**Kick-off: right-angle worm gearbox with motor and output flanges**

Our conveyor, mixer and packaging-machine customers need a slow, quiet drive that bolts between a standard motor and their machine. We will make 20,000 a year. It is a mid-priced product: cost matters, but not at the expense of a leaking or short-lived box.

**Performance**
- 18 to 25 rpm output from a 1,400 rpm motor, in either direction.
- 110 Nm continuously, and 200 Nm briefly when a machine jams.
- A brief side load of 6,000 N at the end of the output shaft without permanent damage.
- A stopped conveyor must not run back when the motor is off. No hoisting.
- Output backlash below 25 arcminutes.
- 10,000 running hours before overhaul.

**Must fit**
- Motor: IEC 80 B5, 0.55 kW, 10 kg, balance point 120 mm from its flange. Flange 200 mm, spigot 130 mm, four M10 bolts on 165 mm, shaft 19 x 40 mm with a 6 mm key.
- Machine shaft: 25 mm with an 8 mm key, able to pass right through.
- Machine frame: four M8 bolts at 102 x 76 mm, the longer pitch along the motor's axis.
- Or machine face: 115 mm spigot, four M10 bolts on 150 mm. Customers choose left or right.

**Limits**
- Without motor: 215 mm along the motor's axis, 240 mm along the output shaft, 280 mm high.
- 9 kg with oil.
- The motor lies horizontal and must not hang below the frame's mounting surface.

**Surroundings and service**
- Indoors, 0 to 40 °C, dusty and sometimes splashed. Water must not stand on the box.
- Case below 90 °C at continuous torque.
- Shaft seals can be changed without taking out the gears.

Processes and suppliers are open.

## Design

**What the gears must carry**

1. **Design torque: 125 Nm.** This leaves a margin over the 110 Nm asked. A ratio of 64:1 gives 1,400 / 64 = 21.9 rpm, near the middle of the range. I assume 61% efficiency, so the input torque is 125 / (64 x 0.61) = 3.2 Nm. Input is about 469 W and output 286 W, which leaves some 180 W of heat.

2. **Mesh forces.** The wheel's pitch radius is 51.3 mm, so the worm's thrust is 125 / 0.0513 = 2.4 kN. At 200 Nm it is 3.9 kN. The separating force is 2.4 x tan 20° = 0.9 kN.

**One start, and the worm on top**

3. **A single-start worm and 64 teeth.** Normal module is 1.6 and centre distance 62.2 mm. Two starts would be more efficient but need 128 teeth. At this module the wheel and motor flange alone would span about 320 mm, over the 280 mm height limit. At half the module the teeth would be half as thick. One start on a 21.7 mm pitch diameter gives a 4.2° lead angle, which holds a still load while friction exceeds tan 4.2° x cos 20° = 0.07. The price is low efficiency.

4. **Worm above the wheel.** Below it, the 200 mm motor flange would reach 162 mm under the output axis, or 90 mm below the feet. On top, it clears the feet's plane by 35 mm. The oil must then stand high: 53 mm above the output axis, where the thread dips 3 mm.

**Getting the wheel and worm into one casting**

5. **One-piece housing with a side cover.** A housing split through the shaft axes would cut bearing seats in half and put a long joint below the oil. Here the wheel enters through a 112 mm bore; its 107 mm outside clears that by 2.5 mm a side. Only one output bearing sits in a cover.

6. **The worm comes in from the motor end.** Its tail passes over the wheel, then the worm drops 5 mm and screws in three turns, or 15 mm. The front bearing enters its 11.5 mm seat only during that last move. At the raised position the 26 mm rear shoulder clears the throated wheel by about 1 mm.

7. **Die-cast A380 for the housing, covers and flanges.** The volume pays for dies. Iron is 2.6 times as dense and would break the 9 kg limit. Walls are mostly near 4.5 mm, with drafted faces and 0.5 mm machining stock on the mating faces. The housing needs four slides. Fins shed heat, and two weep holes drain the well on top.

**Holding the worm while it heats**

8. **Fixed in front, floating behind.** Two opposed taper bearings, one at each end, would change their setting as the worm warms. A double-row 3207 takes thrust both ways, and a 6204 slides in its bore with at least 1 mm free each way. The 3207's 35 mm bore also leaves room for the motor socket inside the worm.

9. **A pressed collar backs up the snap ring.** The ring touches only a narrow band of the inner ring, so the C45 collar, 0.05 mm tight, shares the thrust.

10. **Nitrided 31CrMoV9 worm.** Nitriding distorts little, so the thread is finish-turned soft and polished afterwards; bearing journals and socket are ground. Bending is about 44 Nm at the design torque and 71 Nm in a jam; on the 17.7 mm root that gives 81 and 130 MPa.

**Bronze only where it slides**

11. **A CuSn12 rim on a ductile-iron hub.** A solid bronze wheel would spend costly metal on the hub. The rim is shrunk on by 0.07 mm and held by eight M6 screws. At about 9 kN each and 0.1 friction, the screws alone hold 8 x 9,000 x 0.1 x 0.0375 = 270 Nm.

12. **Hub and hollow shaft in one casting.** The bore fits the machine shaft over 38 mm at each end and is relieved between. Taking the bore as wide as the keyway's corners, 200 Nm gives about 29 MPa of shear at the seal track.

13. **Two 6008 output bearings, 80 mm apart.** A 6,000 N load at the shaft end puts 6,000 x 100 / 80 = 7.5 kN on the nearer one. With the mesh load of a jam it carries nearly 10 kN, against a static rating near 11 kN.

**Flanges for either side**

14. **Identical side faces.** Each has a 75 mm spigot and eight M8 threads on 90 mm, so the output flange fits left or right. Six M5 screws hold the side cover from behind, which leaves its outer face free. A die-cast shaft cover closes the face that the flange doesn't use, where the shaft's end would turn in the open, 4 mm proud of the spigot. It takes the same M8 screws as the flange and clears the shaft's end by 10 mm.

15. **A bell carries the machine face out.** That face lies 116 mm from the wheel's middle, beyond the motor flange's 100 mm radius, so the motor flange clears the machine.

16. **A separate motor flange** sits on the input cover's 80 mm nose. The motor's weight makes 98 N x 0.1415 m = 14 Nm there, about 160 N on each of the two more heavily loaded M6 bolts.

**How it is made**

- Housing, covers and flanges: die cast, machined, painted.
- Worm: turned, threaded, slotted, nitrided, ground, polished.
- Hollow shaft: sand cast round a core, turned, reamed, broached, tapped, ground.
- Rim: turned from cast bronze tube, drilled, teeth hobbed with radial in-feed.
- Collar: turned from tube, bore ground.
- Bought: bearings, seals, O-rings, shims, rings, cap, plug, breather and screws.

**Order of assembly**

1. Fit the bore circlip and far shim in the housing.
2. Shrink and screw the rim to the hub; press on the output bearings; insert the wheel.
3. Fit the side cover with its shim and O-ring, then the output seals.
4. Put the front bearing, snap ring and collar on the worm; screw it into mesh.
5. Fit the input cover with its shim and O-ring, then its seal.
6. Support the worm's socket end; press on the rear bearing; fit its circlip and the end cap.
7. Fit the drain plug and both flanges. Leak test, fill with 0.45 litre of synthetic oil and fit the breather. Screw the shaft cover over the free side face.

**Check against the brief**

- Speed: met, 21.9 rpm.
- 110 Nm continuous: to be tested; sized for 125 Nm.
- 200 Nm jam: to be tested. Tooth-root shear is estimated at 80 MPa against 92 allowed. A stalled motor can exceed this torque, so the manual calls for a fast trip in the motor's controller, set at 200 / (64 x 0.61) = 5.1 Nm of motor torque.
- 6,000 N side load: to be tested. The side cover's screw friction holds only about 3.6 kN against 7.5 kN at its bearing, so the cover can settle 0.05 mm onto its register. This stays open: dowels or a closer register, not in the model yet, must stop it before release.
- No run-back: to be tested; vibration can defeat it. For a conveyor that can run back, the manual therefore prescribes a motor with a spring-applied brake of at least 200 / 64 = 3.1 Nm. The brake adds weight, so the manual limits such a motor to 15 kg, balanced 160 mm from its flange. That makes 147 N x 0.1815 m = 27 Nm at the nose, about 300 N on each of the two more heavily loaded M6 bolts, which clamp with some 9,000 N.
- Backlash: not yet shown with tolerances. The teeth give 0.22 / 51.3, or 15 arcminutes; 0.05 mm of worm end play makes it 18 at nominal sizes. The 7 left below 25 are 0.1 mm at the pitch circle; a tolerance sum, with the front bearing's own clearance, must fit in that.
- 10,000 hours: to be tested. The front bearing is estimated at 19,000 hours at 125 Nm.
- Size: met, 192 x 216 x 252 mm against 215 x 240 x 280 mm.
- Mass: met, about 7.7 kg against 9 kg, of which 0.4 kg is oil.
- Motor above the frame's surface: met, by 35 mm at the flange.
- Machine-shaft, frame and machine-face fits: met, with a 25 mm through bore and 8 mm keyway, 9 mm holes at 102 x 76 mm, and a 115 mm recess with 11 mm holes on 150 mm.
- Motor fit: met, whether or not the motor's spigot is hollow around its shaft. The worm ends 4 mm behind the motor face, level with the floor of the flange's recess, and clears a solid 3.5 mm spigot by 0.5 mm; flush with the motor face, it would be in the way.
- Flange left or right: the fit is met. Strength on the side cover is to be tested: its six M5 screws hold about 6 x 6,000 x 0.1 x 0.064 = 230 Nm by friction, against 200 Nm in a jam. The flange reaches 17.5 mm below the feet, so a foot-mounted box must leave it off or overhang the frame's edge.
- Case below 90 °C: to be tested; the estimate is 81 °C in 40 °C air.
- Dust, splashes and standing water: to be tested.
- Quiet running: to be tested under load.
- Seals: met. All come out from outside after draining; the input seal needs the motor and its flange off, and the output seal on the free side needs the shaft cover off.
- 20,000 a year: estimated for the rim's teeth only; machine times for the housing and worm have still to be worked out. A 25.7 mm hob at 500 rpm turns the rim at 500 / 64 = 7.8 rpm; 3.6 mm of depth at 0.1 mm a turn takes 36 turns, or 4.6 minutes. With loading that is about 6 minutes, or 2,000 machine-hours a year, which one machine can give. Milling on five axes would take an estimated 150 minutes, or 50,000 machine-hours.
- Mid-range price: not costed; the rim's bronze and its hobbing have still to be priced.

At full load the 0.55 kW motor can deliver about 146 Nm, above the design torque. The manual therefore has the controller's continuous current limit set to what the motor draws at 3.2 Nm, 85% of its rated 3.75 Nm. A shaft that passes right through needs the shaft cover off, and the user must guard it.

design.py (build123d, millimetres) builds the pieces and their assembly, and ends with product, the parts list, where each made piece names the folder of its shop programs. Its other words: bodies: what moves as one, the first standing still; joins: how the copies of a body hold; joints: a tree, each at 0 in the pose drawn; flexible: thin and springy; couples: gears, screws, belts and cables; order: each copy with the way it comes from, and how far; show: about six seconds of the product at work; stands: false if it is held, hung or bolted down; mounted: what a wall, door or bench holds; yearly: how many are made in a year; spec: the ratings, loads, sizes and flows of such a product; lead: screwed in along its way; fills: oil, gas, sand, potting or vacuum in a vessel, not drawn. Part 1 of 2:

FILE: design.py
"""Worm gearbox 64:1 with an IEC 80 B5 motor flange, a hollow output shaft and a bell-shaped output flange."""
from functools import cache
from math import atan2, cos, degrees, hypot, pi, radians, sin, sqrt, tan

from build123d import *

# The housing's origin is the middle of the wheel. Round pieces lie about their own Z axis, with z
# counted from the middle of the wheel (output side) or of the worm's thread (input side).

# Castings
DRAFT, CORE_DRAFT, STOCK, WALL, CHAMFER = 1.5, 3, 0.5, 4.5, 0.5

# Gearing: one right-hand start
CENTRES, MODULE, TEETH, PRESSURE_ANGLE, BACKLASH = 62.2, 1.6, 64, 20, 0.22
HELIX, THREAD_END, WHEEL_WIDTH = 4.22, 18, 18
LEAD = pi * MODULE / cos(radians(HELIX))
WHEEL_R = TEETH * LEAD / (2 * pi)
WORM_R = CENTRES - WHEEL_R
WORM_TIP, WORM_ROOT = WORM_R + MODULE, WORM_R - 1.25 * MODULE
WHEEL_TIP, THROAT_R, GULLET_R = 53.5, WORM_R - MODULE, WORM_R + 1.25 * MODULE  # throat and gullet lie about the worm's axis
ROOT_WIDTH = LEAD / 2 - 2.5 * MODULE * tan(radians(PRESSURE_ANGLE))

# Bought parts: bore, outside, width and, for bearings, the inner ring's outside
BEARING, FRONT_BEARING, REAR_BEARING = (40, 68, 15, 49), (35, 72, 27, 45.4), (20, 47, 14, 28.6)
SEAL, INPUT_SEAL, CAP_WIDTH = (40, 52, 7), (40, 52, 5), 7
JOURNAL_R, SEAT_R, SEAL_R, RELIEF_R = BEARING[0] / 2, BEARING[1] / 2, SEAL[1] / 2, 30.5
FRONT_JOURNAL_R, FRONT_SEAT_R = FRONT_BEARING[0] / 2, FRONT_BEARING[1] / 2
REAR_JOURNAL_R, REAR_SEAT_R = REAR_BEARING[0] / 2, REAR_BEARING[1] / 2
RING, SHAFT_CLIP, BORE_CLIP = (33.6, 38.2, 1.5), (19, 24.2, 1.2), (40.7, 49.5, 1.75)  # as they lie in their grooves
RING_GROOVE, SHAFT_CLIP_GROOVE, BORE_CLIP_GROOVE = 1.6, 1.3, 1.85  # SW 35, DIN 471, DIN 472
SHIM_BORE, INPUT_SHIM_BORE, SHIM = 55, 56, 0.5  # picked from 0.2 to 1 by the gauged seats, to centre the wheel and set end play
BEARING_FIT, COLLAR_FIT, PRESS_FIT = 0.005, 0.025, 0.035  # on the radius
NOSE_PLAY, SPIGOT_PLAY, REGISTER_PLAY = 0.01, 0.02, 0.05  # on the radius
PORT_D, PORT_PITCH, PORT_BOSS_R = 13.16, 1.337, 10.5  # filler G1/4, ISO 228; drain Rp1/4, ISO 7
TAP_DRILL, CLEARANCE = {5: 4.2, 6: 5, 8: 6.8, PORT_D: 11.8}, {5: 5.5, 6: 6.6, 8: 9}
KEY_WIDTH, KEY_DEPTH, MOTOR_KEY_WIDTH, MOTOR_KEY_DEPTH = 8, 3.3, 6, 2.8  # DIN 6885

# Housing: rails and webs
HALF, TOP, SIDE, RAIL, CORNER = 72.5, 110, 47, 8, 6
INNER, TOP_INNER = HALF - RAIL, TOP - RAIL
WAIST, WAIST_DEPTH, WAIST_INNER, TOP_WAIST_INNER = 36, 1, 68, 104.5
GAP, TOP_GAP, WEB, CHANNEL_TOP, MOTOR_PAD_FOOT = 23.5, 27, 28, 42, 20
EAVE_FOOT, EAVE_Y, DECK, WINDOW, SCALLOP, EYE_IN, EYE_OUT = 87.5, 33, 97.5, 14, 14, 46, 62
BOLT_D, BOLT_X, BOLT_Y, BOLT_TOP = 9, 51, 38, 88.5
BUTTRESS, BUTTRESS_TOP, WEEP_D, WEEP_ANGLE, WEEP_DEPTH = 18, 105, 5, 46, 8
FIN_COUNT, FIN_PITCH, FIN_WIDTH, FIN_TOP, FIN_Y, FIN_LEAN = 5, 13, 3.5, 84.5, 30.3, 4.5
RIB_COUNT, RIB_PITCH, RIB_WIDTH, RIB_Z, RIB_LENGTH, RIB_HEIGHT = 4, 9.5, 3.5, -40, 22, 6
REAR_NOTCH, FRONT_NOTCH = (11, 10, 9), (17.5, 4, 3)  # in the near rail: half width at mouth and root, root radius

# Housing: wheel chamber and worm barrel
DRUM_R, CHEEK_Y, CHAMBER_R, JOINT, SCREW_SEAT = 59, 32.5, 56, 32, 26
JOINT_LENGTH, JOINT_WIDTH, JOINT_CORNER = 134.6, 70, 6
BARREL_R, COLLAR_BOSS_R, COLLAR_BOSS_X, BEARING_BOSS_R, BEARING_BOSS_X = 30.5, 35.5, 46, 40, 58
REAR_END, REAR_SHOULDER, REAR_STOP, REAR_SEAT_END, FRONT_FLOOR = WAIST_DEPTH - HALF, -49, -48, -43, 61
REAR_FACE, FRONT_SHOULDER = REAR_SHOULDER - REAR_BEARING[2], FRONT_FLOOR + FRONT_BEARING[2]
GUTTER_WIDTH, GUTTER_LENGTH, GUTTER_OFFSET, GUTTER_ANGLE = 16, 100, 26, 80
DRAIN_X, DRAIN_Z, VENT_X, VENT_Y, VENT_Z, VENT_THREAD = 64, -50, 28, 12, 96, 20
DRAIN_MOUTH_R, DRAIN_MOUTH, DRAIN_THREAD, DRAIN_DEPTH, PLUG_SINK = 7, 8, 19, 25, 5
OIL_LEVEL = 53  # above the wheel's axis: the worm, both its bearings and the input seal dip in

# Side faces: spigot 75 h8, eight M8 on a circle of 90
FACE, PAD_R, PAD_WIDTH, RING_R, SPIGOT_R, SPIGOT_END = 53, 52.5, 50, 45.3, 37.5, 56
FACE_BOLT_R, FACE_THREAD, FACE_DRILL = 45, 14.5, 17
CHAMBER_END, BOSS_END, SHOULDER, SHAFT_END, BORE_R, END_PLAY = 28, 31.5, 32.5, 60, 12.5, 0.05
SEAT_FLOOR = SHOULDER + BEARING[2] + SHIM

# Side cover
ARM, ARM_WIDTH, CROSS_R, CHEEK_R, CHEEK_FACE, CHEEK_BLEND = 66, 64, 53, 63.5, 43, 5
NOTCH_ROOT, NOTCH_MOUTH, NOTCH_DEPTH, NOTCH_R, FLUTE_R, FLUTE_DEPTH = 10.5, 17.5, 6, 60, 12, 3
COVER_NOSE, O_RING, O_RING_Z, GROOVE_WIDTH, GROOVE_DEPTH, O_RING_LEAD = 24.5, (108, 2), 28.5, 2.65, 1.6, 1
COVER_SCREW_R, COVER_SCREW_ANGLE, COVER_THREAD, COVER_DRILL = 64, 15, 11.3, 12.6
SCREW_SEAT_D, ACCESS_R = 9.5, 5.9

# Wheel hub and rim
HUB_R, HUB_FLANGE_R, HUB_FLANGE_END, HUB_NECK_R, FIT_LENGTH, BORE_RELIEF_R = 31, 43.5, 15, 24, 38, 17
RIM_WEB, RIM_RECESS_R, RIM_SCREW_R, RIM_SCREWS = 5, 44.5, 37.5, 8
TRACK_R = JOURNAL_R - 0.05  # seal tracks 40 h11, which the bearings pass freely

# Worm shaft and thrust collar
SOCKET_R, SOCKET_DEPTH, CHIP_ROOM, CHIP_ROOM_R = 19.04 / 2, 42, 4.15, 13.5  # 19 E7 for the IEC 80 shaft, 19 x 40
TAIL, TAIL_SHOULDER_R, TAIL_SHOULDER_END, NECK_R, NECK_END = -66.5, 13, -46, 8.8, 22
CONE_R, CONE_START, CONE_END, ABUTMENT_R, ABUTMENT_END = 10.5, 39, 46, 22, 90
RAMP, CENTRE_R, UNDERCUT = 5, 2, 0.25
COLLAR_R, COLLAR_FACE_R, COLLAR_START, COLLAR_RECESS_R, COLLAR_RECESS = 24, 22.5, 50, 19.5, 2

# Input cover and motor flange: IEC 80 B5, flange 200, recess 130 F7, four holes on 165
MOTOR_FACE, MOTOR_R, MOTOR_THICK, MOTOR_RECESS_R, MOTOR_RECESS = 102, 100, 11.5, 130.06 / 2, 4
MOTOR_BOLT_R, MOTOR_BOLT_D, MOTOR_EYE_R, MOTOR_HUB, MOTOR_HUB_FLOOR = 82.5, 11.5, 20.5, 87.5, 95.5
INPUT_O_RING, INPUT_GROOVE_WIDTH, INPUT_GROOVE_DEPTH = (72, 2.5), 3.3, 2
PLATE_BACK, EAR_BACK, PLATE_FACE, PLATE_FLOOR = HALF, 76, 80.5, FRONT_SHOULDER + SHIM + END_PLAY
PLATE_R, PLATE_HEIGHT, PLATE_WIDTH, LAND_R, NOSE_R, NOSE_END = 43, 60, 127, 51, 40, 95
PLATE_SCREWS, FLANGE_SCREWS = (40, 82), (44, 111)  # pitch upward and across
PLATE_THREAD, PLATE_DRILL, FLANGE_THREAD, FLANGE_DRILL = 13, 15, 13, 14.6

# Output flange: 180, recess 115 H8, four holes on 150
OUT_FACE, OUT_R, OUT_THICK, OUT_RECESS_R, OUT_RECESS = 116, 90, 11, 57.5, 6
OUT_BOLT_R, OUT_BOLT_D = 75, 11
BELL_FLOOR, BELL_R, BELL_MOUTH_R, BELL_RIBS, BELL_RIB_FOOT = 61, 53, 55, 8, 40.5
BELL_SEAT, BELL_SEAT_D = BELL_FLOOR - STOCK, 14

# Shaft cover, on the side face that the output flange leaves free
LID_R, DOME_R, DOME_END = 52, 35, 74.5

# Frames in the housing; on FAR and INPUT, x points up, toward the keyways
NEAR, FAR = Plane.XZ, Plane.ZX
INPUT = Plane((0, 0, CENTRES), x_dir=(0, 0, 1), z_dir=(1, 0, 0))
DRAIN = Plane((DRAIN_X, 0, DRAIN_Z), z_dir=(1, 0, 0))
VENT = Plane((VENT_X, VENT_Y, VENT_Z))
BACK = Plane((REAR_END, 0, CENTRES), x_dir=(0, 0, 1), z_dir=(-1, 0, 0))
CUT = Mode.SUBTRACT
ON_BASE = (Align.CENTER, Align.CENTER, Align.MIN)


def polar(r, angle):
    return r * cos(radians(angle)), r * sin(radians(angle))


def bolt_circle(r, count, start=0.0):
    return [polar(r, start + 360 * k / count) for k in range(count)]


def bolt_grid(dx, dy):
    return [(i * dx / 2, j * dy / 2) for i, j in ((1, 1), (-1, 1), (-1, -1), (1, -1))]


FACE_HOLES = bolt_circle(FACE_BOLT_R, 8, 22.5)
BELL_HOLES = FACE_HOLES[1::2]
RIM_HOLES = bolt_circle(RIM_SCREW_R, RIM_SCREWS)
MOTOR_HOLES, OUT_HOLES = bolt_circle(MOTOR_BOLT_R, 4, 45), bolt_circle(OUT_BOLT_R, 4, 45)
PLATE_HOLES, FLANGE_HOLES = bolt_grid(*PLATE_SCREWS), bolt_grid(*FLANGE_SCREWS)
WEEP_HOLES = [polar(BARREL_R, s * WEEP_ANGLE) for s in (-1, 1)]
COVER_HOLES = [polar(COVER_SCREW_R, arm + s * COVER_SCREW_ANGLE) for arm in (180, 270, 360) for s in (-1, 1)]


def lean(depth, angle=DRAFT):
    """How far a drafted wall leans over its depth."""
    return depth * tan(radians(angle))


def outline(corners, plane=Plane.XY):
    """A closed sketch through corners (u, v) or (u, v, fillet radius)."""
    with BuildSketch(plane) as sketch:
        Polygon(*[c[:2] for c in corners], align=None)
        for u, v, radius in (c for c in corners if len(c) == 3):
            fillet(sketch.vertices().sort_by_distance((u, v, 0))[0], radius)
    return sketch.sketch


def both_sides(corners):
    """The corners, followed by their mirror image about u = 0."""
    return corners + [(-u, *rest) for u, *rest in reversed(corners)]


def turned(corners, frame=Plane.XY, mode=Mode.ADD):
    """Revolves corners (r, z) about the frame's Z axis."""
    section = Plane(frame.origin, x_dir=-frame.x_dir, z_dir=frame.y_dir)
    return revolve(outline(corners, section), Axis(frame.origin, frame.z_dir), mode=mode)


def tapered(builder, amount, angle, mode=Mode.ADD):
    """Extrudes a sketch with drafted walls: a positive angle narrows it, a negative one widens it."""
    solids = []
    for face in builder.sketch.faces():
        start = Plane(face.center(), z_dir=builder.workplanes[0].z_dir * amount)
        prism = Solid.extrude(face, start.z_dir * abs(amount))
        solids.append(prism.draft(prism.faces().filter_by(start, reverse=True), start, angle))
    return add(solids, mode=mode)


def band(r0, r1, z0, z1, frame=Plane.XY, mode=Mode.ADD):
    """A ring of rectangular section; with r0 = 0, a disc or a bore."""
    return turned([(r0, z0), (r1, z0), (r1, z1), (r0, z1)], frame, mode)


def lead_in(r, z, way, frame=Plane.XY, size=CHAMFER):
    """Chamfers the mouth of a bore that opens toward +Z (way 1) or -Z (way -1)."""
    turned([(0, z), (r + size, z), (r, z - way * size), (0, z - way * size)], frame, CUT)


def drilled(face, places, d, depth):
    """Blind holes into a face, ending in the drill's point."""
    with BuildPart() as hole:
        turned([(0, 0), (d / 2, 0), (d / 2, -depth), (0, -depth - lean(d / 2, 31))])
    with Locations(face), Locations(*places):
        add(hole.part, mode=CUT)


def tapped(face, places, thread, thread_depth, drill_depth):
    drilled(face, places, TAP_DRILL[thread], drill_depth)
    with Locations(face.offset(-thread_depth)), Locations(*places):
        Cylinder(thread / 2, thread_depth, align=ON_BASE, mode=CUT)


def cheek(plane, r, grow=0.0):
    """The outline of the side cover's foot: a disc blended into four arms."""
    with BuildSketch(plane) as sketch:
        with PolarLocations(0, 2, angular_range=180):
            RectangleRounded(2 * (ARM + grow), ARM_WIDTH + 2 * grow, 1.5 + grow)
        Circle(r)
        fillet(sketch.vertices().filter_by(lambda v: hypot(v.X, v.Y) < r + 1), CHEEK_BLEND)
    return sketch


def pads(plane):
    """The outline of a side face: a ring with four pads."""
    with BuildSketch(plane) as sketch:
        Rectangle(2 * PAD_R + 2, PAD_WIDTH)
        Rectangle(PAD_WIDTH, 2 * PAD_R + 2)
        Circle(PAD_R, mode=Mode.INTERSECT)
        Circle(RING_R)
    return sketch


def bearing_core():
    """Half section of the cored output bearing seat and seal seat."""
    seat, seal, floor, end = SEAT_R - 0.3, SEAL_R - 0.3, SEAT_FLOOR - STOCK, SPIGOT_END + STOCK
    return [(seat, BOSS_END), (seat - 0.6, floor), (RELIEF_R, floor), (RELIEF_R - 1, SEAT_FLOOR + 1),
            (seal, SEAT_FLOOR + 1), (seal - 0.5, end), (0, end)]


def face_cores(frame, pockets):
    """Cored leads of the M8 holes, and inside pockets between them: (angle, outer radius, floor)"""
    with BuildSketch(frame.offset(FACE + STOCK)) as leads, Locations(*FACE_HOLES):
        Circle(3.2)
    tapered(leads, -FACE_DRILL, CORE_DRAFT, CUT)
    for angle, r, floor in pockets:
        with BuildSketch(frame.offset(CHAMBER_END)) as mouths:
            with PolarLocations(0, 4, angle):
                add(outline(both_sides([(10.2, SEAT_R), (10.2, FACE_BOLT_R - 1.5), (19, PAD_R)])))
            Circle(r, mode=Mode.INTERSECT)
            Circle(SEAT_R + 3, mode=CUT)
            fillet(mouths.vertices(), 1.2)
        tapered(mouths, floor - CHAMBER_END, 2, CUT)


@cache
def worm_core():
    """The worm's tunnel and the drain passage, which draw out toward the motor"""
    with BuildPart() as core:
        turned([(0, REAR_END), (REAR_SEAT_R - 0.49, REAR_END), (REAR_SEAT_R - 0.2, REAR_SEAT_END), (REAR_SEAT_R + 0.5, REAR_SEAT_END + 1.5),
                (BARREL_R - WALL, COLLAR_BOSS_X + 2), (RELIEF_R - 0.7, COLLAR_BOSS_X + 3, 1.5), (RELIEF_R, FRONT_FLOOR + STOCK),
                (FRONT_SEAT_R - 0.8, FRONT_FLOOR + STOCK), (FRONT_SEAT_R - 0.3, HALF + STOCK), (0, HALF + STOCK)], INPUT)
        turned([(0, STOCK), (5.5, STOCK), (4.4, -45), (0, -45)], DRAIN)
        with BuildSketch(INPUT.offset(HALF + STOCK)) as leads, Locations(*PLATE_HOLES):
            Circle(2.3)
        tapered(leads, -RAIL, CORE_DRAFT)
        # A gutter leads oil to the front bearing, under the collar
        with BuildSketch(INPUT.offset(FRONT_FLOOR + STOCK)) as gutter:
            with BuildLine(mode=Mode.PRIVATE) as middle:
                CenterArc((0, 0), GUTTER_OFFSET, 180 - GUTTER_ANGLE / 2, GUTTER_ANGLE)
            SlotArc(middle.edge(), GUTTER_WIDTH)
        tapered(gutter, -GUTTER_LENGTH, 1)
    return core.part


@cache
def channels():
    """The room between the two rails, round the wheel drum and above the worm barrel."""
    edge = HALF + STOCK
    with BuildPart() as lower:
        turned([(DRUM_R, -GAP, 1.2), (140, -GAP - 2.2), (140, GAP + 2.2), (DRUM_R, GAP, 1.2)], FAR)
        split(bisect_by=Plane((-HALF, 0, CHANNEL_TOP), z_dir=(lean(1), 0, 1)), keep=Keep.BOTTOM)
        turned([(0, REAR_END), (BARREL_R - 2.5, REAR_END), (BARREL_R - 0.5, 0), (BEARING_BOSS_R + 1.5, 1),
                (BEARING_BOSS_R, edge), (0, edge)], INPUT, CUT)
        turned([(0, STOCK), (PORT_BOSS_R, STOCK), (PORT_BOSS_R + 0.8, -38), (0, -58)], DRAIN, CUT)
        # Four cooling ribs low on the rear
        with BuildSketch(Plane.YZ.offset(-DRUM_R)) as tips, Locations((0, RIB_Z)), GridLocations(RIB_PITCH, 0, RIB_COUNT, 1):
            Rectangle(RIB_WIDTH - 1, RIB_LENGTH)
        ribs = tapered(tips, 40, -1, Mode.PRIVATE)
        add(ribs & band(0, DRUM_R + RIB_HEIGHT, -GAP, GAP, FAR, Mode.PRIVATE), mode=CUT)
    with BuildPart() as upper:
        with BuildSketch(Plane.XY.offset(DECK)) as well:
            RectangleRounded(2 * (HALF - WALL), 2 * GAP + 5, 4)
        tapered(well, -20, 8)
        turned(barrel(), INPUT, CUT)
        extrude(outline(both_sides([(TOP_GAP - 0.6, DECK), (TOP_GAP, TOP + 1)]), Plane.YZ), edge + 1, both=True)
        # Buttresses behind the top bolts' scallops, and the filler's boss beside the worm
        with BuildSketch(Plane.XY.offset(BUTTRESS_TOP)) as buttresses, GridLocations(2 * BOLT_X, 2 * WEB, 2, 2):
            RectangleRounded(BUTTRESS, 2 * WALL, 2.5)
        tapered(buttresses, -30, -DRAFT, CUT)
        turned([(0, STOCK), (PORT_BOSS_R - 0.5, STOCK), (PORT_BOSS_R, -20), (0, -20)], VENT, CUT)
        turned([(0, BEARING_BOSS_X - 2), (COLLAR_BOSS_R - 1, BEARING_BOSS_X - 2), *barrel()[-3:]], INPUT, CUT)
        turned([(0, STOCK), (5.5, STOCK), (4.5, -18), (0, -18)], VENT)
    return lower.part, upper.part


def barrel():
    """Half section of the worm barrel with its two bosses."""
    rear, front = REAR_END, HALF + STOCK
    return [(0, rear), (BARREL_R, rear), (BARREL_R, COLLAR_BOSS_X - 1.5), (COLLAR_BOSS_R, COLLAR_BOSS_X - 0.5, 1),
            (COLLAR_BOSS_R, BEARING_BOSS_X - 1), (BEARING_BOSS_R, BEARING_BOSS_X, 2), (BEARING_BOSS_R, front), (0, front)]


@cache
def envelope():
    """The block that the rails enclose, with stock on the mounting pads."""
    edge, top, corner = HALF + STOCK, TOP + STOCK, CORNER + 2 * STOCK
    low, high, run = HALF - WAIST_DEPTH, TOP - WAIST_DEPTH, WAIST + 1
    with BuildPart() as block:
        extrude(outline([
            (WAIST, -low), (run, -edge), (edge - corner, -edge), (edge, corner - edge), (edge, -run), (low, -WAIST),
            (low, MOTOR_PAD_FOOT - 1), (edge, MOTOR_PAD_FOOT), (edge, top - corner), (edge - corner, top), (run, top), (WAIST, high),
            (-WAIST, high), (-run, top), (corner - edge, top), (-edge, top - corner), (-edge, run), (-low, WAIST),
            (-low, -WAIST), (-edge, -run), (-edge, corner - edge), (corner - edge, -edge), (-run, -edge), (-WAIST, -low)],
            NEAR), SIDE, both=True)
        extrude(outline([(-low, -TOP_GAP), (-low, TOP_GAP), (-edge - 1, TOP_GAP + 0.5), (-edge - 1, -TOP_GAP - 0.5)],
                        Plane.XY.offset(WAIST)), TOP, mode=CUT)
    return block.part


@cache
def side_pocket():
    """The hollow inside the near rail, with its sloping eave, window and corner holes."""
    with BuildPart() as eave:
        extrude(outline([(-WEB, EAVE_FOOT), (-EAVE_Y, TOP_WAIST_INNER), (-EAVE_Y, TOP), (-WEB, TOP)], Plane.YZ), HALF, both=True)
        with BuildSketch(NEAR.offset(WEB)) as scallops, Locations((-BOLT_X, DECK), (BOLT_X, DECK)):
            Rectangle(SCALLOP, 30)  # room for the bolt heads
        tapered(scallops, 10, -10, CUT)
    with BuildPart() as pocket:
        with BuildSketch(NEAR.offset(SIDE)) as mouth:
            add(outline(both_sides([(INNER, -INNER, 4), (INNER, TOP_INNER, 4), (WAIST + 2, TOP_INNER), (WAIST - 0.5, TOP_WAIST_INNER)])))
        tapered(mouth, WEB - SIDE, DRAFT)
        fillet(pocket.faces().sort_by(Axis.Y)[-1].edges(), 1.5)
        add(eave.part, mode=CUT)
        with BuildSketch(NEAR.offset(EAVE_Y + 1)) as window, Locations((0, DECK + 3.3)):
            RectangleRounded(WINDOW, 6, 1.5)
        tapered(window, -9, CORE_DRAFT)
        with BuildSketch(NEAR.offset(WEB + 1)) as eyes:
            for s in (-1, 1):
                add(outline([(s * EYE_OUT, -EYE_OUT, 3), (s * EYE_OUT, -EYE_IN, 2.5), (s * EYE_IN, -EYE_OUT, 2.5)]))
        tapered(eyes, -7, CORE_DRAFT)
    return pocket.part


@cache
def housing_casting():
    with BuildPart() as casting:
        add(envelope())
        add([side_pocket(), side_pocket().mirror(NEAR)], mode=CUT)
        turned(barrel(), INPUT)
        for s, foot in ((-1, ARM - 2), (1, 36)):
            # Five fins across the barrel
            fin = outline(both_sides([(FIN_WIDTH / 2, s * FIN_Y), (FIN_WIDTH / 2 + 0.5, s * (GAP + 0.5))]), Plane.XY.offset(FIN_TOP))
            fin = extrude(fin, FIN_TOP - foot, dir=(0, s * lean(1, FIN_LEAN), -1), mode=Mode.PRIVATE)
            with GridLocations(FIN_PITCH, 0, FIN_COUNT, 1):
                add(fin)
            # Lugs for the input cover's screws
            with BuildSketch(NEAR.offset(s * (SIDE - 1))) as lugs, Locations((INNER, CENTRES)):
                with GridLocations(0, PLATE_SCREWS[0], 1, 2):
                    RectangleRounded(3.5, 12, 1.5)
            tapered(lugs, s * (WEB - SIDE), -DRAFT)
        # Far side: cheek, pads and spigot
        turned([(0, WEB - 1), (DRUM_R + 0.3, WEB - 1), (DRUM_R, CHEEK_Y, 2), (0, CHEEK_Y)], FAR)
        tapered(pads(FAR.offset(FACE + STOCK)), WEB - FACE, -DRAFT)
        turned([(0, FACE), (SPIGOT_R + 0.7, FACE), (SPIGOT_R + STOCK, SPIGOT_END + STOCK), (0, SPIGOT_END + STOCK)], FAR)
        # Near side: the land for the cover, and the rails thinned and notched round its arms
        tapered(cheek(NEAR.offset(JOINT + STOCK), CHEEK_R), WEB - JOINT - 1, -CORE_DRAFT)
        with BuildSketch(NEAR.offset(SIDE)) as waists:
            RectangleRounded(2 * WAIST_INNER, 2 * WAIST + 1, 2.5)
            RectangleRounded(2 * WAIST + 1, 2 * WAIST_INNER, 2.5)
        tapered(waists, JOINT + STOCK - SIDE, DRAFT, CUT)
        for s, mouth, root, radius in ((-1, *REAR_NOTCH), (1, *FRONT_NOTCH)):
            notch = [(-SIDE, -mouth), (-JOINT - 2, -root, radius), (-JOINT - 2, root, radius), (-SIDE, mouth)]
            extrude(outline(notch, Plane.YZ.offset(s * ARM)), s * RAIL, mode=CUT)
        add(channels(), mode=CUT)
        # The side cover's screws and their driver pass straight through the far web
        with BuildSketch(NEAR.offset(-SIDE)) as access, Locations(*COVER_HOLES):
            Circle(ACCESS_R)
        tapered(access, SIDE - GAP + 0.3, DRAFT, CUT)
        add(worm_core(), mode=CUT)
        add(wheel_core(), mode=CUT)
        face_cores(FAR, [(0, PAD_R - 3.5, FACE - WALL), (45, RING_R - 3, FACE - WALL)])
    return casting.part


@cache
def wheel_core():
    """The wheel chamber, which draws out toward the side cover"""
    with BuildPart() as core:
        turned([(0, -JOINT - STOCK), (CHAMBER_R - 0.3, -JOINT - STOCK), (CHAMBER_R - 1.6, CHAMBER_END, 2),
                (RING_R - 1, CHAMBER_END), (RING_R - 2.3, BOSS_END), *bearing_core()], FAR)
    return core.part


def make_housing():
    with BuildPart() as housing:
        add(housing_casting())
        # Mounting pads and their holes
        with Locations((0, 0, -HALF)):
            Box(2 * HALF, 2 * SPIGOT_END, HALF + TOP, align=ON_BASE, mode=Mode.INTERSECT)
        for z in (-HALF, TOP):
            with Locations(Plane.XY.offset(z)), GridLocations(2 * BOLT_X, 2 * BOLT_Y, 2, 2):
                Hole(BOLT_D / 2, RAIL + 1)
        for x, z in ((HALF, -BOLT_X), (-HALF, -BOLT_X), (-HALF, BOLT_X), (-HALF, BOLT_TOP)):
            with Locations(Plane.YZ.offset(x)), Locations((-BOLT_Y, z), (BOLT_Y, z)):
                Hole(BOLT_D / 2, RAIL + 1)
        # Far side face, with the seats of bearing 6008 and its seal
        band(SPIGOT_R - SPIGOT_PLAY, DRUM_R, FACE, SHAFT_END, FAR, CUT)
        band(0, SEAT_R, 0, SEAT_FLOOR, FAR, CUT)
        lead_in(SEAT_R, BOSS_END, -1, FAR)
        band(0, SEAL_R, 0, SHAFT_END, FAR, CUT)
        lead_in(SEAL_R, SPIGOT_END, 1, FAR)
        tapped(FAR.offset(FACE), FACE_HOLES, 8, FACE_THREAD, FACE_DRILL)
        # Joint face, register and screw holes for the side cover
        with BuildSketch(NEAR.offset(JOINT)):
            Circle(CHEEK_R + 1.5)
            RectangleRounded(JOINT_LENGTH, JOINT_WIDTH, JOINT_CORNER)
            RectangleRounded(JOINT_WIDTH, JOINT_LENGTH, JOINT_CORNER)
        extrude(amount=SIDE - JOINT, mode=CUT)
        band(0, CHAMBER_R, COVER_NOSE - 1, JOINT, NEAR, CUT)
        lead_in(CHAMBER_R, JOINT, 1, NEAR, O_RING_LEAD)
        with Locations(NEAR.offset(JOINT)), Locations(*COVER_HOLES):
            Hole(CLEARANCE[5] / 2, JOINT - GAP + 1)
        with Locations(NEAR.offset(-SIDE)), Locations(*COVER_HOLES):
            Cylinder(SCREW_SEAT_D / 2, SIDE + SCREW_SEAT, align=ON_BASE, mode=CUT)
        # Worm bearing seats 3207 and 6204, the circlip's groove, the end cap's seat, and the input cover's screws
        band(0, FRONT_SEAT_R, FRONT_FLOOR, HALF, INPUT, CUT)
        lead_in(FRONT_SEAT_R, HALF, 1, INPUT)
        band(0, REAR_SEAT_R, -HALF, 0, INPUT, CUT)
        band(0, BORE_CLIP[1] / 2, REAR_STOP, REAR_STOP + BORE_CLIP_GROOVE, INPUT, CUT)
        lead_in(REAR_SEAT_R, REAR_END, -1, INPUT)
        tapped(INPUT.offset(HALF), PLATE_HOLES, 6, PLATE_THREAD, PLATE_DRILL)
        # Oil drain and filler, and weep holes that let water out of the well on top
        tapped(DRAIN, [(0, 0)], PORT_D, DRAIN_THREAD, DRAIN_DEPTH)
        band(0, DRAIN_MOUTH_R, -DRAIN_MOUTH, 0, DRAIN, CUT)
        tapped(VENT, [(0, 0)], PORT_D, VENT_THREAD, VENT_THREAD + 3)
        for port in (DRAIN, VENT):
            band(0, PORT_BOSS_R + 1, 0, 1, port, CUT)
        drilled(BACK, WEEP_HOLES, WEEP_D, WEEP_DEPTH)
    return housing.part


@cache
def side_cover_casting():
    back, nose = JOINT - STOCK, COVER_NOSE - STOCK
    with BuildPart() as notch:
        # Stepped notch in the top arm
        extrude(outline(both_sides([(NOTCH_ROOT, SIDE - NOTCH_DEPTH), (NOTCH_MOUTH, SIDE)]), Plane.XZ.offset(-PAD_R)), -20)
        turned([(0, JOINT), (NOTCH_R + 0.5, JOINT), (NOTCH_R - 0.5, SIDE + 1), (0, SIDE + 1)], mode=CUT)
        with BuildSketch(Plane.XZ.offset(-PAD_R - 0.5)), Locations((0, SIDE + FLUTE_R - FLUTE_DEPTH)):
            Circle(FLUTE_R)
        extrude(amount=-10)
    with BuildPart() as groove:
        # Cores the cheek, deeper beside the M8 holes and round the screws' bosses
        turned([(CHAMBER_R + 0.5, back), (CHEEK_R - 3, back), (CHEEK_R - 3.5, CHEEK_FACE - 4, 1.2), (CHAMBER_R + 0.8, CHEEK_FACE - 4, 1.2)])
        with BuildSketch(Plane.XY.offset(back)) as blades, PolarLocations(CHAMBER_R + 2.4, 8, 22.5):
            SlotOverall(8, 3.6, rotation=90)
        tapered(blades, CHEEK_FACE - back, DRAFT)
        with BuildSketch(Plane.XY.offset(back)) as bosses, Locations(*COVER_HOLES):
            Circle(4.6)
        tapered(bosses, CHEEK_FACE - back, -CORE_DRAFT, CUT)
    with BuildPart() as casting:
        with BuildSketch(Plane.XY.offset(SIDE)) as cross:
            RectangleRounded(2 * ARM, ARM_WIDTH, 1.5)
            RectangleRounded(ARM_WIDTH, 2 * ARM, 1.5)
            Circle(CROSS_R)
        tapered(cross, CHEEK_FACE - SIDE, -DRAFT)
        tapered(cheek(Plane.XY.offset(CHEEK_FACE), CHEEK_R - 0.3, lean(SIDE - CHEEK_FACE)), back - CHEEK_FACE, -DRAFT)
        turned([(0, nose), (CHAMBER_R + 0.3, nose), (CHAMBER_R + 0.5, back), (0, back)])
        add(notch.part, mode=CUT)
        tapered(pads(Plane.XY.offset(FACE + STOCK)), CHEEK_FACE - FACE, -DRAFT)
        turned([(0, FACE), (SPIGOT_R + 0.7, FACE), (SPIGOT_R + STOCK, SPIGOT_END + STOCK), (0, SPIGOT_END + STOCK)])
        # Hollowed from the inside
        turned([(0, nose), (CHAMBER_R - WALL, nose), (CHAMBER_R - WALL - 0.4, BOSS_END), *bearing_core()], mode=CUT)
        face_cores(Plane.XY, [(0, PAD_R - 1.7, SIDE), (45, PAD_R - 1.7, SIDE - 3)])
        add(groove.part, mode=CUT)
        with BuildSketch(Plane.XY.offset(back)) as pins:
            with PolarLocations(ARM - 6, 4), GridLocations(0, ARM_WIDTH - 11, 1, 2):
                Circle(2.8)
            with Locations(*COVER_HOLES):
                Circle(2)
        tapered(pins, CHEEK_FACE - back, CORE_DRAFT, CUT)
    return casting.part


def make_side_cover():
    register = CHAMBER_R - REGISTER_PLAY
    with BuildPart() as cover:
        add(side_cover_casting())
        band(SEAL_R, 2 * ARM, COVER_NOSE, SPIGOT_END, mode=Mode.INTERSECT)
        band(SPIGOT_R - SPIGOT_PLAY, ARM, FACE, SHAFT_END, mode=CUT)
        lead_in(SEAL_R, SPIGOT_END, 1)
        tapped(Plane.XY.offset(FACE), FACE_HOLES, 8, FACE_THREAD, FACE_DRILL)
        # Register with its O-ring groove, seat of bearing 6008, and screws from behind
        turned([(register - 0.5, COVER_NOSE), (register, COVER_NOSE + 1), (register, JOINT), (2 * ARM, JOINT), (2 * ARM, COVER_NOSE)], mode=CUT)
        band(CHAMBER_R - GROOVE_DEPTH, ARM, O_RING_Z - GROOVE_WIDTH / 2, O_RING_Z + GROOVE_WIDTH / 2, mode=CUT)
        band(0, SEAT_R, 0, SEAT_FLOOR + END_PLAY, mode=CUT)
        lead_in(SEAT_R, BOSS_END, -1)
        tapped(Plane((0, 0, JOINT), x_dir=(-1, 0, 0), z_dir=(0, 0, -1)), COVER_HOLES, 5, COVER_THREAD, COVER_DRILL)
    return cover.part


@cache
def input_cover_casting():
    """Holds in the front bearing and carries the seal and the motor flange"""
    back, face, end = PLATE_BACK - STOCK, PLATE_FACE + STOCK, NOSE_END + STOCK
    with BuildPart() as casting:
        with BuildSketch(Plane.XY.offset(face)) as plate:
            RectangleRounded(PLATE_HEIGHT, PLATE_WIDTH, 8)
            Circle(PLATE_R)
            fillet(plate.vertices().filter_by(lambda v: 1 < abs(v.Y) < PLATE_R), 8)
        tapered(plate, back - face, -2)
        turned([(LAND_R + STOCK, back), (LAND_R + 1, EAR_BACK - STOCK), (MOTOR_R, EAR_BACK - STOCK), (MOTOR_R, back)], mode=CUT)
        turned([(0, face), (NOSE_R + 0.7, face), (NOSE_R + 0.3, end), (0, end)])
        turned([(0, back), (FRONT_SEAT_R - 0.3, back), (FRONT_SEAT_R - 0.9, PLATE_FLOOR - STOCK),
                (SEAL_R - 0.3, PLATE_FLOOR - STOCK), (SEAL_R - 0.7, end), (0, end)], mode=CUT)
    return casting.part


def make_input_cover():
    with BuildPart() as cover:
        add(input_cover_casting())
        nose = NOSE_R - NOSE_PLAY
        turned([(FRONT_SEAT_R, PLATE_BACK), (LAND_R, PLATE_BACK), (LAND_R, EAR_BACK), (MOTOR_R, EAR_BACK), (MOTOR_R, PLATE_FACE),
                (nose, PLATE_FACE), (nose, NOSE_END - CHAMFER), (nose - CHAMFER, NOSE_END), (SEAL_R, NOSE_END),
                (SEAL_R, PLATE_FLOOR), (FRONT_SEAT_R, PLATE_FLOOR)], mode=Mode.INTERSECT)
        band(0, FRONT_SEAT_R + INPUT_GROOVE_WIDTH, PLATE_BACK, PLATE_BACK + INPUT_GROOVE_DEPTH, mode=CUT)  # the O-ring lies round the bearing
        lead_in(FRONT_SEAT_R, PLATE_BACK + INPUT_GROOVE_DEPTH, -1)
        lead_in(SEAL_R, NOSE_END, 1)
        with Locations(Plane.XY.offset(PLATE_FACE)), Locations(*PLATE_HOLES, *FLANGE_HOLES):
            Hole(CLEARANCE[6] / 2)
    return cover.part


@cache
def motor_flange_casting():
    face, back, foot = MOTOR_FACE + STOCK, MOTOR_FACE - MOTOR_THICK, PLATE_FACE - STOCK
    floor = MOTOR_FACE - MOTOR_RECESS + STOCK
    with BuildPart() as casting:
        turned([(MOTOR_EYE_R - 0.7, floor), (MOTOR_RECESS_R - 0.8, floor), (MOTOR_RECESS_R - 0.4, face), (MOTOR_R, face),
                (MOTOR_R - lean(MOTOR_THICK), back), (MOTOR_R - WALL, back), (MOTOR_R - WALL - 0.5, face - 6, 1.5),
                (MOTOR_RECESS_R + 6, face - 6, 1.5), (MOTOR_RECESS_R + 3, floor - 5.5), (NOSE_R + 5, floor - 5.5, 1.5),
                (NOSE_R + WALL, MOTOR_HUB), (NOSE_R - 0.3, MOTOR_HUB), (NOSE_R - 0.8, MOTOR_HUB_FLOOR - STOCK),
                (MOTOR_EYE_R - 0.3, MOTOR_HUB_FLOOR - STOCK)])
        # Ribs and bosses on the back
        with BuildSketch(Plane.XY.offset(back + 0.5)) as ribs, PolarLocations((MOTOR_R + NOSE_R) / 2, 8):
            Rectangle(MOTOR_R - NOSE_R - 5, RIB_WIDTH)
        tapered(ribs, 6, -CORE_DRAFT)
        for places, radius, start in ((MOTOR_HOLES, 11, back), (FLANGE_HOLES, 6.5, foot)):
            with BuildSketch(Plane.XY.offset(start)) as bosses, Locations(*places):
                Circle(radius)
            tapered(bosses, floor - 1 - start, -CORE_DRAFT)
        for places, radius, start, depth in ((MOTOR_HOLES, 5.4, back, face - back), (FLANGE_HOLES, 2.3, foot, FLANGE_THREAD)):
            with BuildSketch(Plane.XY.offset(start)) as leads, Locations(*places):
                Circle(radius)
            tapered(leads, depth, CORE_DRAFT, CUT)
    return casting.part


def make_motor_flange():
    floor = MOTOR_FACE - MOTOR_RECESS
    with BuildPart() as flange:
        add(motor_flange_casting())
        turned([(NOSE_R, PLATE_FACE), (MOTOR_R + 1, PLATE_FACE), (MOTOR_R + 1, MOTOR_FACE), (MOTOR_RECESS_R, MOTOR_FACE),
                (MOTOR_RECESS_R, floor), (MOTOR_EYE_R, floor), (MOTOR_EYE_R, MOTOR_HUB_FLOOR), (NOSE_R, MOTOR_HUB_FLOOR)], mode=Mode.INTERSECT)
        lead_in(NOSE_R, MOTOR_HUB, -1)
        lead_in(MOTOR_RECESS_R, MOTOR_FACE, 1)
        with Locations(Plane.XY.offset(MOTOR_FACE)), Locations(*MOTOR_HOLES):
            Hole(MOTOR_BOLT_D / 2)
        tapped(Plane((0, 0, PLATE_FACE), x_dir=(1, 0, 0), z_dir=(0, 0, -1)), FLANGE_HOLES, 6, FLANGE_THREAD, FLANGE_DRILL)
    return flange.part


@cache
def output_flange_casting():
    face, back, base, step = OUT_FACE + STOCK, OUT_FACE - OUT_THICK, FACE - STOCK, OUT_FACE - OUT_RECESS + STOCK
    with BuildPart() as rib:
        for z, foot, width in ((BELL_FLOOR - 0.5, BELL_RIB_FOOT, RIB_WIDTH + 3), (back + 1, BELL_MOUTH_R, RIB_WIDTH + 1)):
            with BuildSketch(Plane.XY.offset(z)), Locations((0, -foot)):
                Trapezoid(width, BELL_MOUTH_R + 1.5 - foot, 85, align=(Align.CENTER, Align.MAX))
        loft(ruled=True)
    with BuildPart() as casting:
        turned([(SPIGOT_R - 0.8, base), (BELL_R + 4, base), (BELL_MOUTH_R + 4, back - 3), (OUT_RECESS_R + 4, back + 1),
                (OUT_RECESS_R + WALL, step, 1.5), (OUT_R - WALL - 0.5, step, 1.5), (OUT_R - WALL, back), (OUT_R - lean(OUT_THICK), back),
                (OUT_R, face), (OUT_RECESS_R - 0.3, face), (OUT_RECESS_R - 0.7, step), (BELL_MOUTH_R, step),
                (BELL_R, BELL_FLOOR, 1.2), (SPIGOT_R - 0.3, BELL_FLOOR)])
        with PolarLocations(0, BELL_RIBS):
            add(rib.part)
        # Bolt pads across the hollow back of the rim
        with BuildSketch(Plane.XY.offset(back + 0.5)) as bosses, Locations(*OUT_HOLES):
            Circle(11)
        tapered(bosses, step - back, -CORE_DRAFT)
        with BuildSketch(Plane.XY.offset(back)) as leads, Locations(*OUT_HOLES):
            Circle(OUT_BOLT_D / 2 - 0.3)
        tapered(leads, face - back, CORE_DRAFT, CUT)
    return casting.part


def make_output_flange():
    with BuildPart() as flange:
        add(output_flange_casting())
        band(SPIGOT_R, OUT_R + 1, FACE, OUT_FACE, mode=Mode.INTERSECT)
        band(0, OUT_RECESS_R, OUT_FACE - OUT_RECESS, OUT_FACE, mode=CUT)
        lead_in(OUT_RECESS_R, OUT_FACE, 1)
        lead_in(SPIGOT_R, FACE, -1)
        with Locations(Plane.XY.offset(OUT_FACE)), Locations(*OUT_HOLES):
            Hole(OUT_BOLT_D / 2)
        with Locations(Plane.XY.offset(BELL_FLOOR)), Locations(*BELL_HOLES):
            CounterBoreHole(CLEARANCE[8] / 2, BELL_SEAT_D / 2, BELL_FLOOR - BELL_SEAT)  # for four M8 screws into the side face
    return flange.part


def make_shaft_cover():
    """Closes the free side face over the turning end of the shaft; takes the same screws as the output flange."""
    step, roof = SPIGOT_END + 0.5, DOME_END - WALL
    with BuildPart() as cover:
        turned([(SPIGOT_R + 0.5, FACE), (LID_R, FACE), (LID_R - lean(BELL_SEAT - FACE), BELL_SEAT), (DOME_R, BELL_SEAT, 1.5),
                (DOME_R - lean(DOME_END - BELL_SEAT), DOME_END, 3), (0, DOME_END), (0, roof),
                (DOME_R - WALL - lean(roof - step), roof, 1.5), (DOME_R - WALL, step), (SPIGOT_R + 0.3, step)])
        with Locations(*BELL_HOLES):
            Hole(CLEARANCE[8] / 2)
    return cover.part


def keyway(width, reach, z0, z1):
    with Locations((0, 0, z0)):
        Box(reach, width, z1 - z0, align=(Align.MIN, Align.CENTER, Align.MIN), mode=CUT)


# The worm's outline between its rear shoulder and its front journal
WORM_WAIST = [(TAIL_SHOULDER_R, TAIL_SHOULDER_END), (NECK_R, -NECK_END), (NECK_R, -THREAD_END), (WORM_TIP, RAMP - THREAD_END),
              (WORM_TIP, THREAD_END - RAMP), (NECK_R, THREAD_END), (NECK_R, NECK_END), (CONE_R, CONE_START)]


def make_worm_shaft():
    rear, journal = REAR_JOURNAL_R + BEARING_FIT, FRONT_JOURNAL_R + BEARING_FIT
    floor, end = MOTOR_FACE - SOCKET_DEPTH, MOTOR_FACE - MOTOR_RECESS  # ends clear of a solid motor spigot
    # The thread is finish-turned, nitrided and polished to Ra 0.4, not carburised and ground
    with BuildPart() as groove:
        mouth = ROOT_WIDTH / 2 + lean(WORM_TIP + 0.3 - WORM_ROOT, PRESSURE_ANGLE)
        with BuildLine() as path:
            Helix(LEAD, LEAD, WORM_R)
        sweep(outline([(WORM_ROOT, -ROOT_WIDTH / 2), (WORM_TIP + 0.3, -mouth), (WORM_TIP + 0.3, mouth), (WORM_ROOT, ROOT_WIDTH / 2)], Plane.XZ),
              path.line, is_frenet=True)
    with BuildPart() as worm:
        turned([(0, TAIL), (rear - CHAMFER, TAIL), (rear, TAIL + CHAMFER), (rear, REAR_SHOULDER), (TAIL_SHOULDER_R, REAR_SHOULDER),
                *WORM_WAIST, (journal, CONE_END), (journal, FRONT_SHOULDER), (ABUTMENT_R, FRONT_SHOULDER), (ABUTMENT_R, ABUTMENT_END),
                (JOURNAL_R, ABUTMENT_END), (JOURNAL_R, end - 1), (JOURNAL_R - 0.5, end), (0, end)])
        for turn in range(-4, 4):
            with Locations((0, 0, turn * LEAD)):
                add(groove.part, mode=CUT)
        band(RING[0] / 2, ABUTMENT_R, FRONT_FLOOR - RING_GROOVE, FRONT_FLOOR, mode=CUT)
        for r, z in ((SHAFT_CLIP[0] / 2, REAR_FACE), (rear - UNDERCUT, REAR_SHOULDER), (journal - UNDERCUT, FRONT_SHOULDER)):
            band(r, ABUTMENT_R, z - SHAFT_CLIP_GROOVE, z, mode=CUT)  # circlip groove and grinding reliefs
        # The socket for an IEC 80 motor shaft, with chip room behind its keyway
        band(0, SOCKET_R, floor, end, mode=CUT)
        lead_in(SOCKET_R, end, 1)
        band(0, CHIP_ROOM_R, floor - CHIP_ROOM, floor, mode=CUT)
        keyway(MOTOR_KEY_WIDTH, SOCKET_R + MOTOR_KEY_DEPTH, floor, end)
        turned([(0, TAIL), (CENTRE_R, TAIL), (0, TAIL + lean(CENTRE_R, 60))], mode=CUT)  # centre hole
    return worm.part


def make_thrust_collar():
    """Pressed on the worm against the front bearing; its recess clears the retaining ring"""
    bore, recess = FRONT_JOURNAL_R + BEARING_FIT - COLLAR_FIT, FRONT_FLOOR - COLLAR_RECESS
    with BuildPart() as collar:
        turned([(bore, COLLAR_START), (COLLAR_R, COLLAR_START), (COLLAR_R, recess), (COLLAR_FACE_R, FRONT_FLOOR),
                (COLLAR_RECESS_R, FRONT_FLOOR), (COLLAR_RECESS_R, recess), (bore + 0.5, recess), (bore, recess - 1)])
    return collar.part


def make_hollow_shaft():
    """The wheel's hub and the output shaft in one iron casting; bore 25 H7."""
    journal, hub, relief = JOURNAL_R + BEARING_FIT, HUB_R + PRESS_FIT, SHAFT_END - FIT_LENGTH
    end = [(HUB_NECK_R, SHOULDER), (journal, SHOULDER), (journal, SEAT_FLOOR), (TRACK_R, SEAT_FLOOR),
           (TRACK_R, SHAFT_END - 1.5), (TRACK_R - 0.7, SHAFT_END),
           (BORE_R + CHAMFER, SHAFT_END), (BORE_R, SHAFT_END - CHAMFER), (BORE_R, relief), (BORE_RELIEF_R, relief - 4.5)]
    with BuildPart() as shaft:
        turned([(HUB_NECK_R, -RIM_WEB), (hub - 0.5, -RIM_WEB), (hub, 1 - RIM_WEB), (hub, RIM_WEB), (HUB_FLANGE_R, RIM_WEB),
                (HUB_FLANGE_R, HUB_FLANGE_END), (HUB_NECK_R, HUB_FLANGE_END), *end, *[(r, -z) for r, z in reversed(end)]])
        keyway(KEY_WIDTH, BORE_R + KEY_DEPTH, -SHAFT_END, SHAFT_END)
        with Locations(*RIM_HOLES):
            Hole(3)  # M6
    return shaft.part


def gap_section(z):
    """The gap between two teeth at z: what the worm's section there sweeps out as it rolls on the pitch circle."""
    def flank(y, side):
        r = hypot(y, z)
        x = side * ((LEAD / 2 + BACKLASH) / 2 - lean(r - WORM_R, PRESSURE_ANGLE)) + LEAD * atan2(z, y) / (2 * pi)
        slope = -side * lean(y / r, PRESSURE_ANGLE) - LEAD * z / (2 * pi * r ** 2)
        contact = (WORM_R - y) / slope
        return Vector(CENTRES - y, contact, z).rotate(Axis.Z, degrees((x - contact) / WHEEL_R))

    root = sqrt(GULLET_R ** 2 - z ** 2)
    with BuildLine() as section:
        flanks = [ThreePointArc(*[flank(root - rise * MODULE * (root / GULLET_R) ** 2, side) for rise in (-0.1, 1.2, 2.4)]) for side in (-1, 1)]
        for at in (0, 1):
            Line(flanks[0] @ at, flanks[1] @ at)
    return section.wire()


def make_wheel_rim():
    """Throated bronze rim; shrunk and screwed on the hub, not cast on it"""
    half = WHEEL_WIDTH / 2
    # The teeth are hobbed with radial in-feed, by a hob of the worm's size plus clearance; milling would be too slow
    gap = Solid.make_loft([gap_section(k * (half + 0.1) / 4) for k in range(-4, 5)]) & Torus(CENTRES, GULLET_R)
    with BuildPart() as rim:
        Cylinder(WHEEL_TIP, WHEEL_WIDTH)
        Torus(CENTRES, THROAT_R, mode=CUT)
        with PolarLocations(0, TEETH):
            add(gap, mode=CUT)
        for s in (-1, 1):
            band(0, RIM_RECESS_R, s * RIM_WEB, s * half, mode=CUT)
        Hole(HUB_R)
        lead_in(HUB_R, RIM_WEB, 1)
        with Locations(*RIM_HOLES):
            Hole(CLEARANCE[6] / 2)
    return rim.part


# Bought parts
def make_retaining_ring(bore, outside, width):
    """A snap ring, or a circlip without its lugs"""
    with BuildPart() as ring:
        band(bore / 2, outside / 2, 0, width)
        with Locations((bore / 2, 0)):
            Box(10, 4, 2 * width, mode=CUT)
    return ring.part


def make_bearing(bore, outside, width, shoulder, rows=1):
    """The inner ring with its raceways, and the outer ring in one with the rows of balls"""
    races = [(0, 0, width * (k + 0.5) / rows) for k in range(rows)]
    with BuildPart() as inner:
        band(bore / 2, shoulder / 2, 0, width)
        chamfer(inner.edges().filter_by(GeomType.CIRCLE).group_by(SortBy.RADIUS)[0], CHAMFER)
        with Locations(*races):
            Torus(shoulder / 2 + 1.5, 3.03, mode=CUT)
    with BuildPart() as outer:
        band(shoulder / 2 + 0.2, outside / 2, 0, width)
        chamfer(outer.edges().filter_by(GeomType.CIRCLE).group_by(SortBy.RADIUS)[-1], CHAMFER)
        with Locations(*races):
            Torus(shoulder / 2 + 1.5, 3)
    return inner.part, outer.part


def make_seal(width):
    """DIN 3760 lip seal, open toward z = 0, the oil side."""
    with BuildPart() as seal:
        turned([(SEAL_R, 0), (SEAL_R, width), (JOURNAL_R + 0.3, width), (JOURNAL_R - 0.3, 2), (JOURNAL_R + 0.5, 1), (JOURNAL_R + 2, 1),
                (JOURNAL_R + 2, width - 2), (SEAL_R - 1.5, width - 2), (SEAL_R - 1.5, 0)])
    return seal.part


def make_end_cap():
    """Shuts the worm's bore behind the rear bearing."""
    with BuildPart() as cap:
        band(0, REAR_SEAT_R, 0, CAP_WIDTH)
        band(0, REAR_SEAT_R - 1.5, 2, CAP_WIDTH, mode=CUT)
    return cap.part


def make_shim(bore, seat_r):
    with BuildPart() as shim:
        band(bore / 2, seat_r - 0.1, 0, SHIM)
    return shim.part


def make_o_ring(bore, cord):
    with BuildPart() as ring:
        Torus((bore + cord) / 2, cord / 2)
    return ring.part


def hexagon(across_flats, z, height, mode=Mode.ADD):
    with BuildSketch(Plane.XY.offset(z)) as sketch:
        RegularPolygon(across_flats / 2, 6, major_radius=False)
    extrude(sketch.sketch, height, mode=mode)


def make_screw(d, length):
    head, key = {5: (8.5, 4), 6: (10, 5), 8: (13, 6)}[d]
    with BuildPart() as screw:
        turned([(0, -length), (d / 2 - 0.6, -length), (d / 2, 0.6 - length), (d / 2, 0), (head / 2, 0),
                (head / 2, 0.9 * d), (head / 2 - 0.08 * d, d), (0, d)])
        hexagon(key, d, -0.55 * d, CUT)
    return screw.part


def make_bolt(d, length, across_flats, head):
    with BuildPart() as bolt:
        turned([(0, -length), (d / 2 - 0.6, -length), (d / 2, 0.6 - length), (d / 2, 0), (0, 0)])
        hexagon(across_flats, 0, head)
    return bolt.part


def make_plug():
    with BuildPart() as plug:
        band(0, PORT_D / 2, -10, 0)
        hexagon(7, 0, -5, CUT)
    return plug.part


def make_breather():
    with BuildPart() as breather:
        band(0, PORT_D / 2, -8, 0)
        band(0, 9.5, 0, 1.5)
        hexagon(17, 1.5, 6)
        band(0, 1, OIL_LEVEL - 6 - VENT_Z, -8)  # dipstick
    return breather.part

BOX = Location((0, 0, OUT_R))
AT_NEAR, AT_FAR, AT_INPUT = (BOX * Location(frame) for frame in (NEAR, FAR, INPUT))
FLIP = Rot(180, 0, 0)

if __name__ == "__main__":
    inner_ring, outer_ring = make_bearing(*BEARING)
    front_inner_ring, front_outer_ring = make_bearing(*FRONT_BEARING, rows=2)
    rear_inner_ring, rear_outer_ring = make_bearing(*REAR_BEARING)
    seal, shim, m6x16 = make_seal(SEAL[2]), make_shim(SHIM_BORE, SEAT_R), make_bolt(6, 16, 10, 4)
    m5x16, m6x18, m6x20, m8x20 = (make_screw(*size) for size in ((5, 16), (6, 18), (6, 20), (8, 20)))
    sides = (AT_NEAR, AT_FAR)
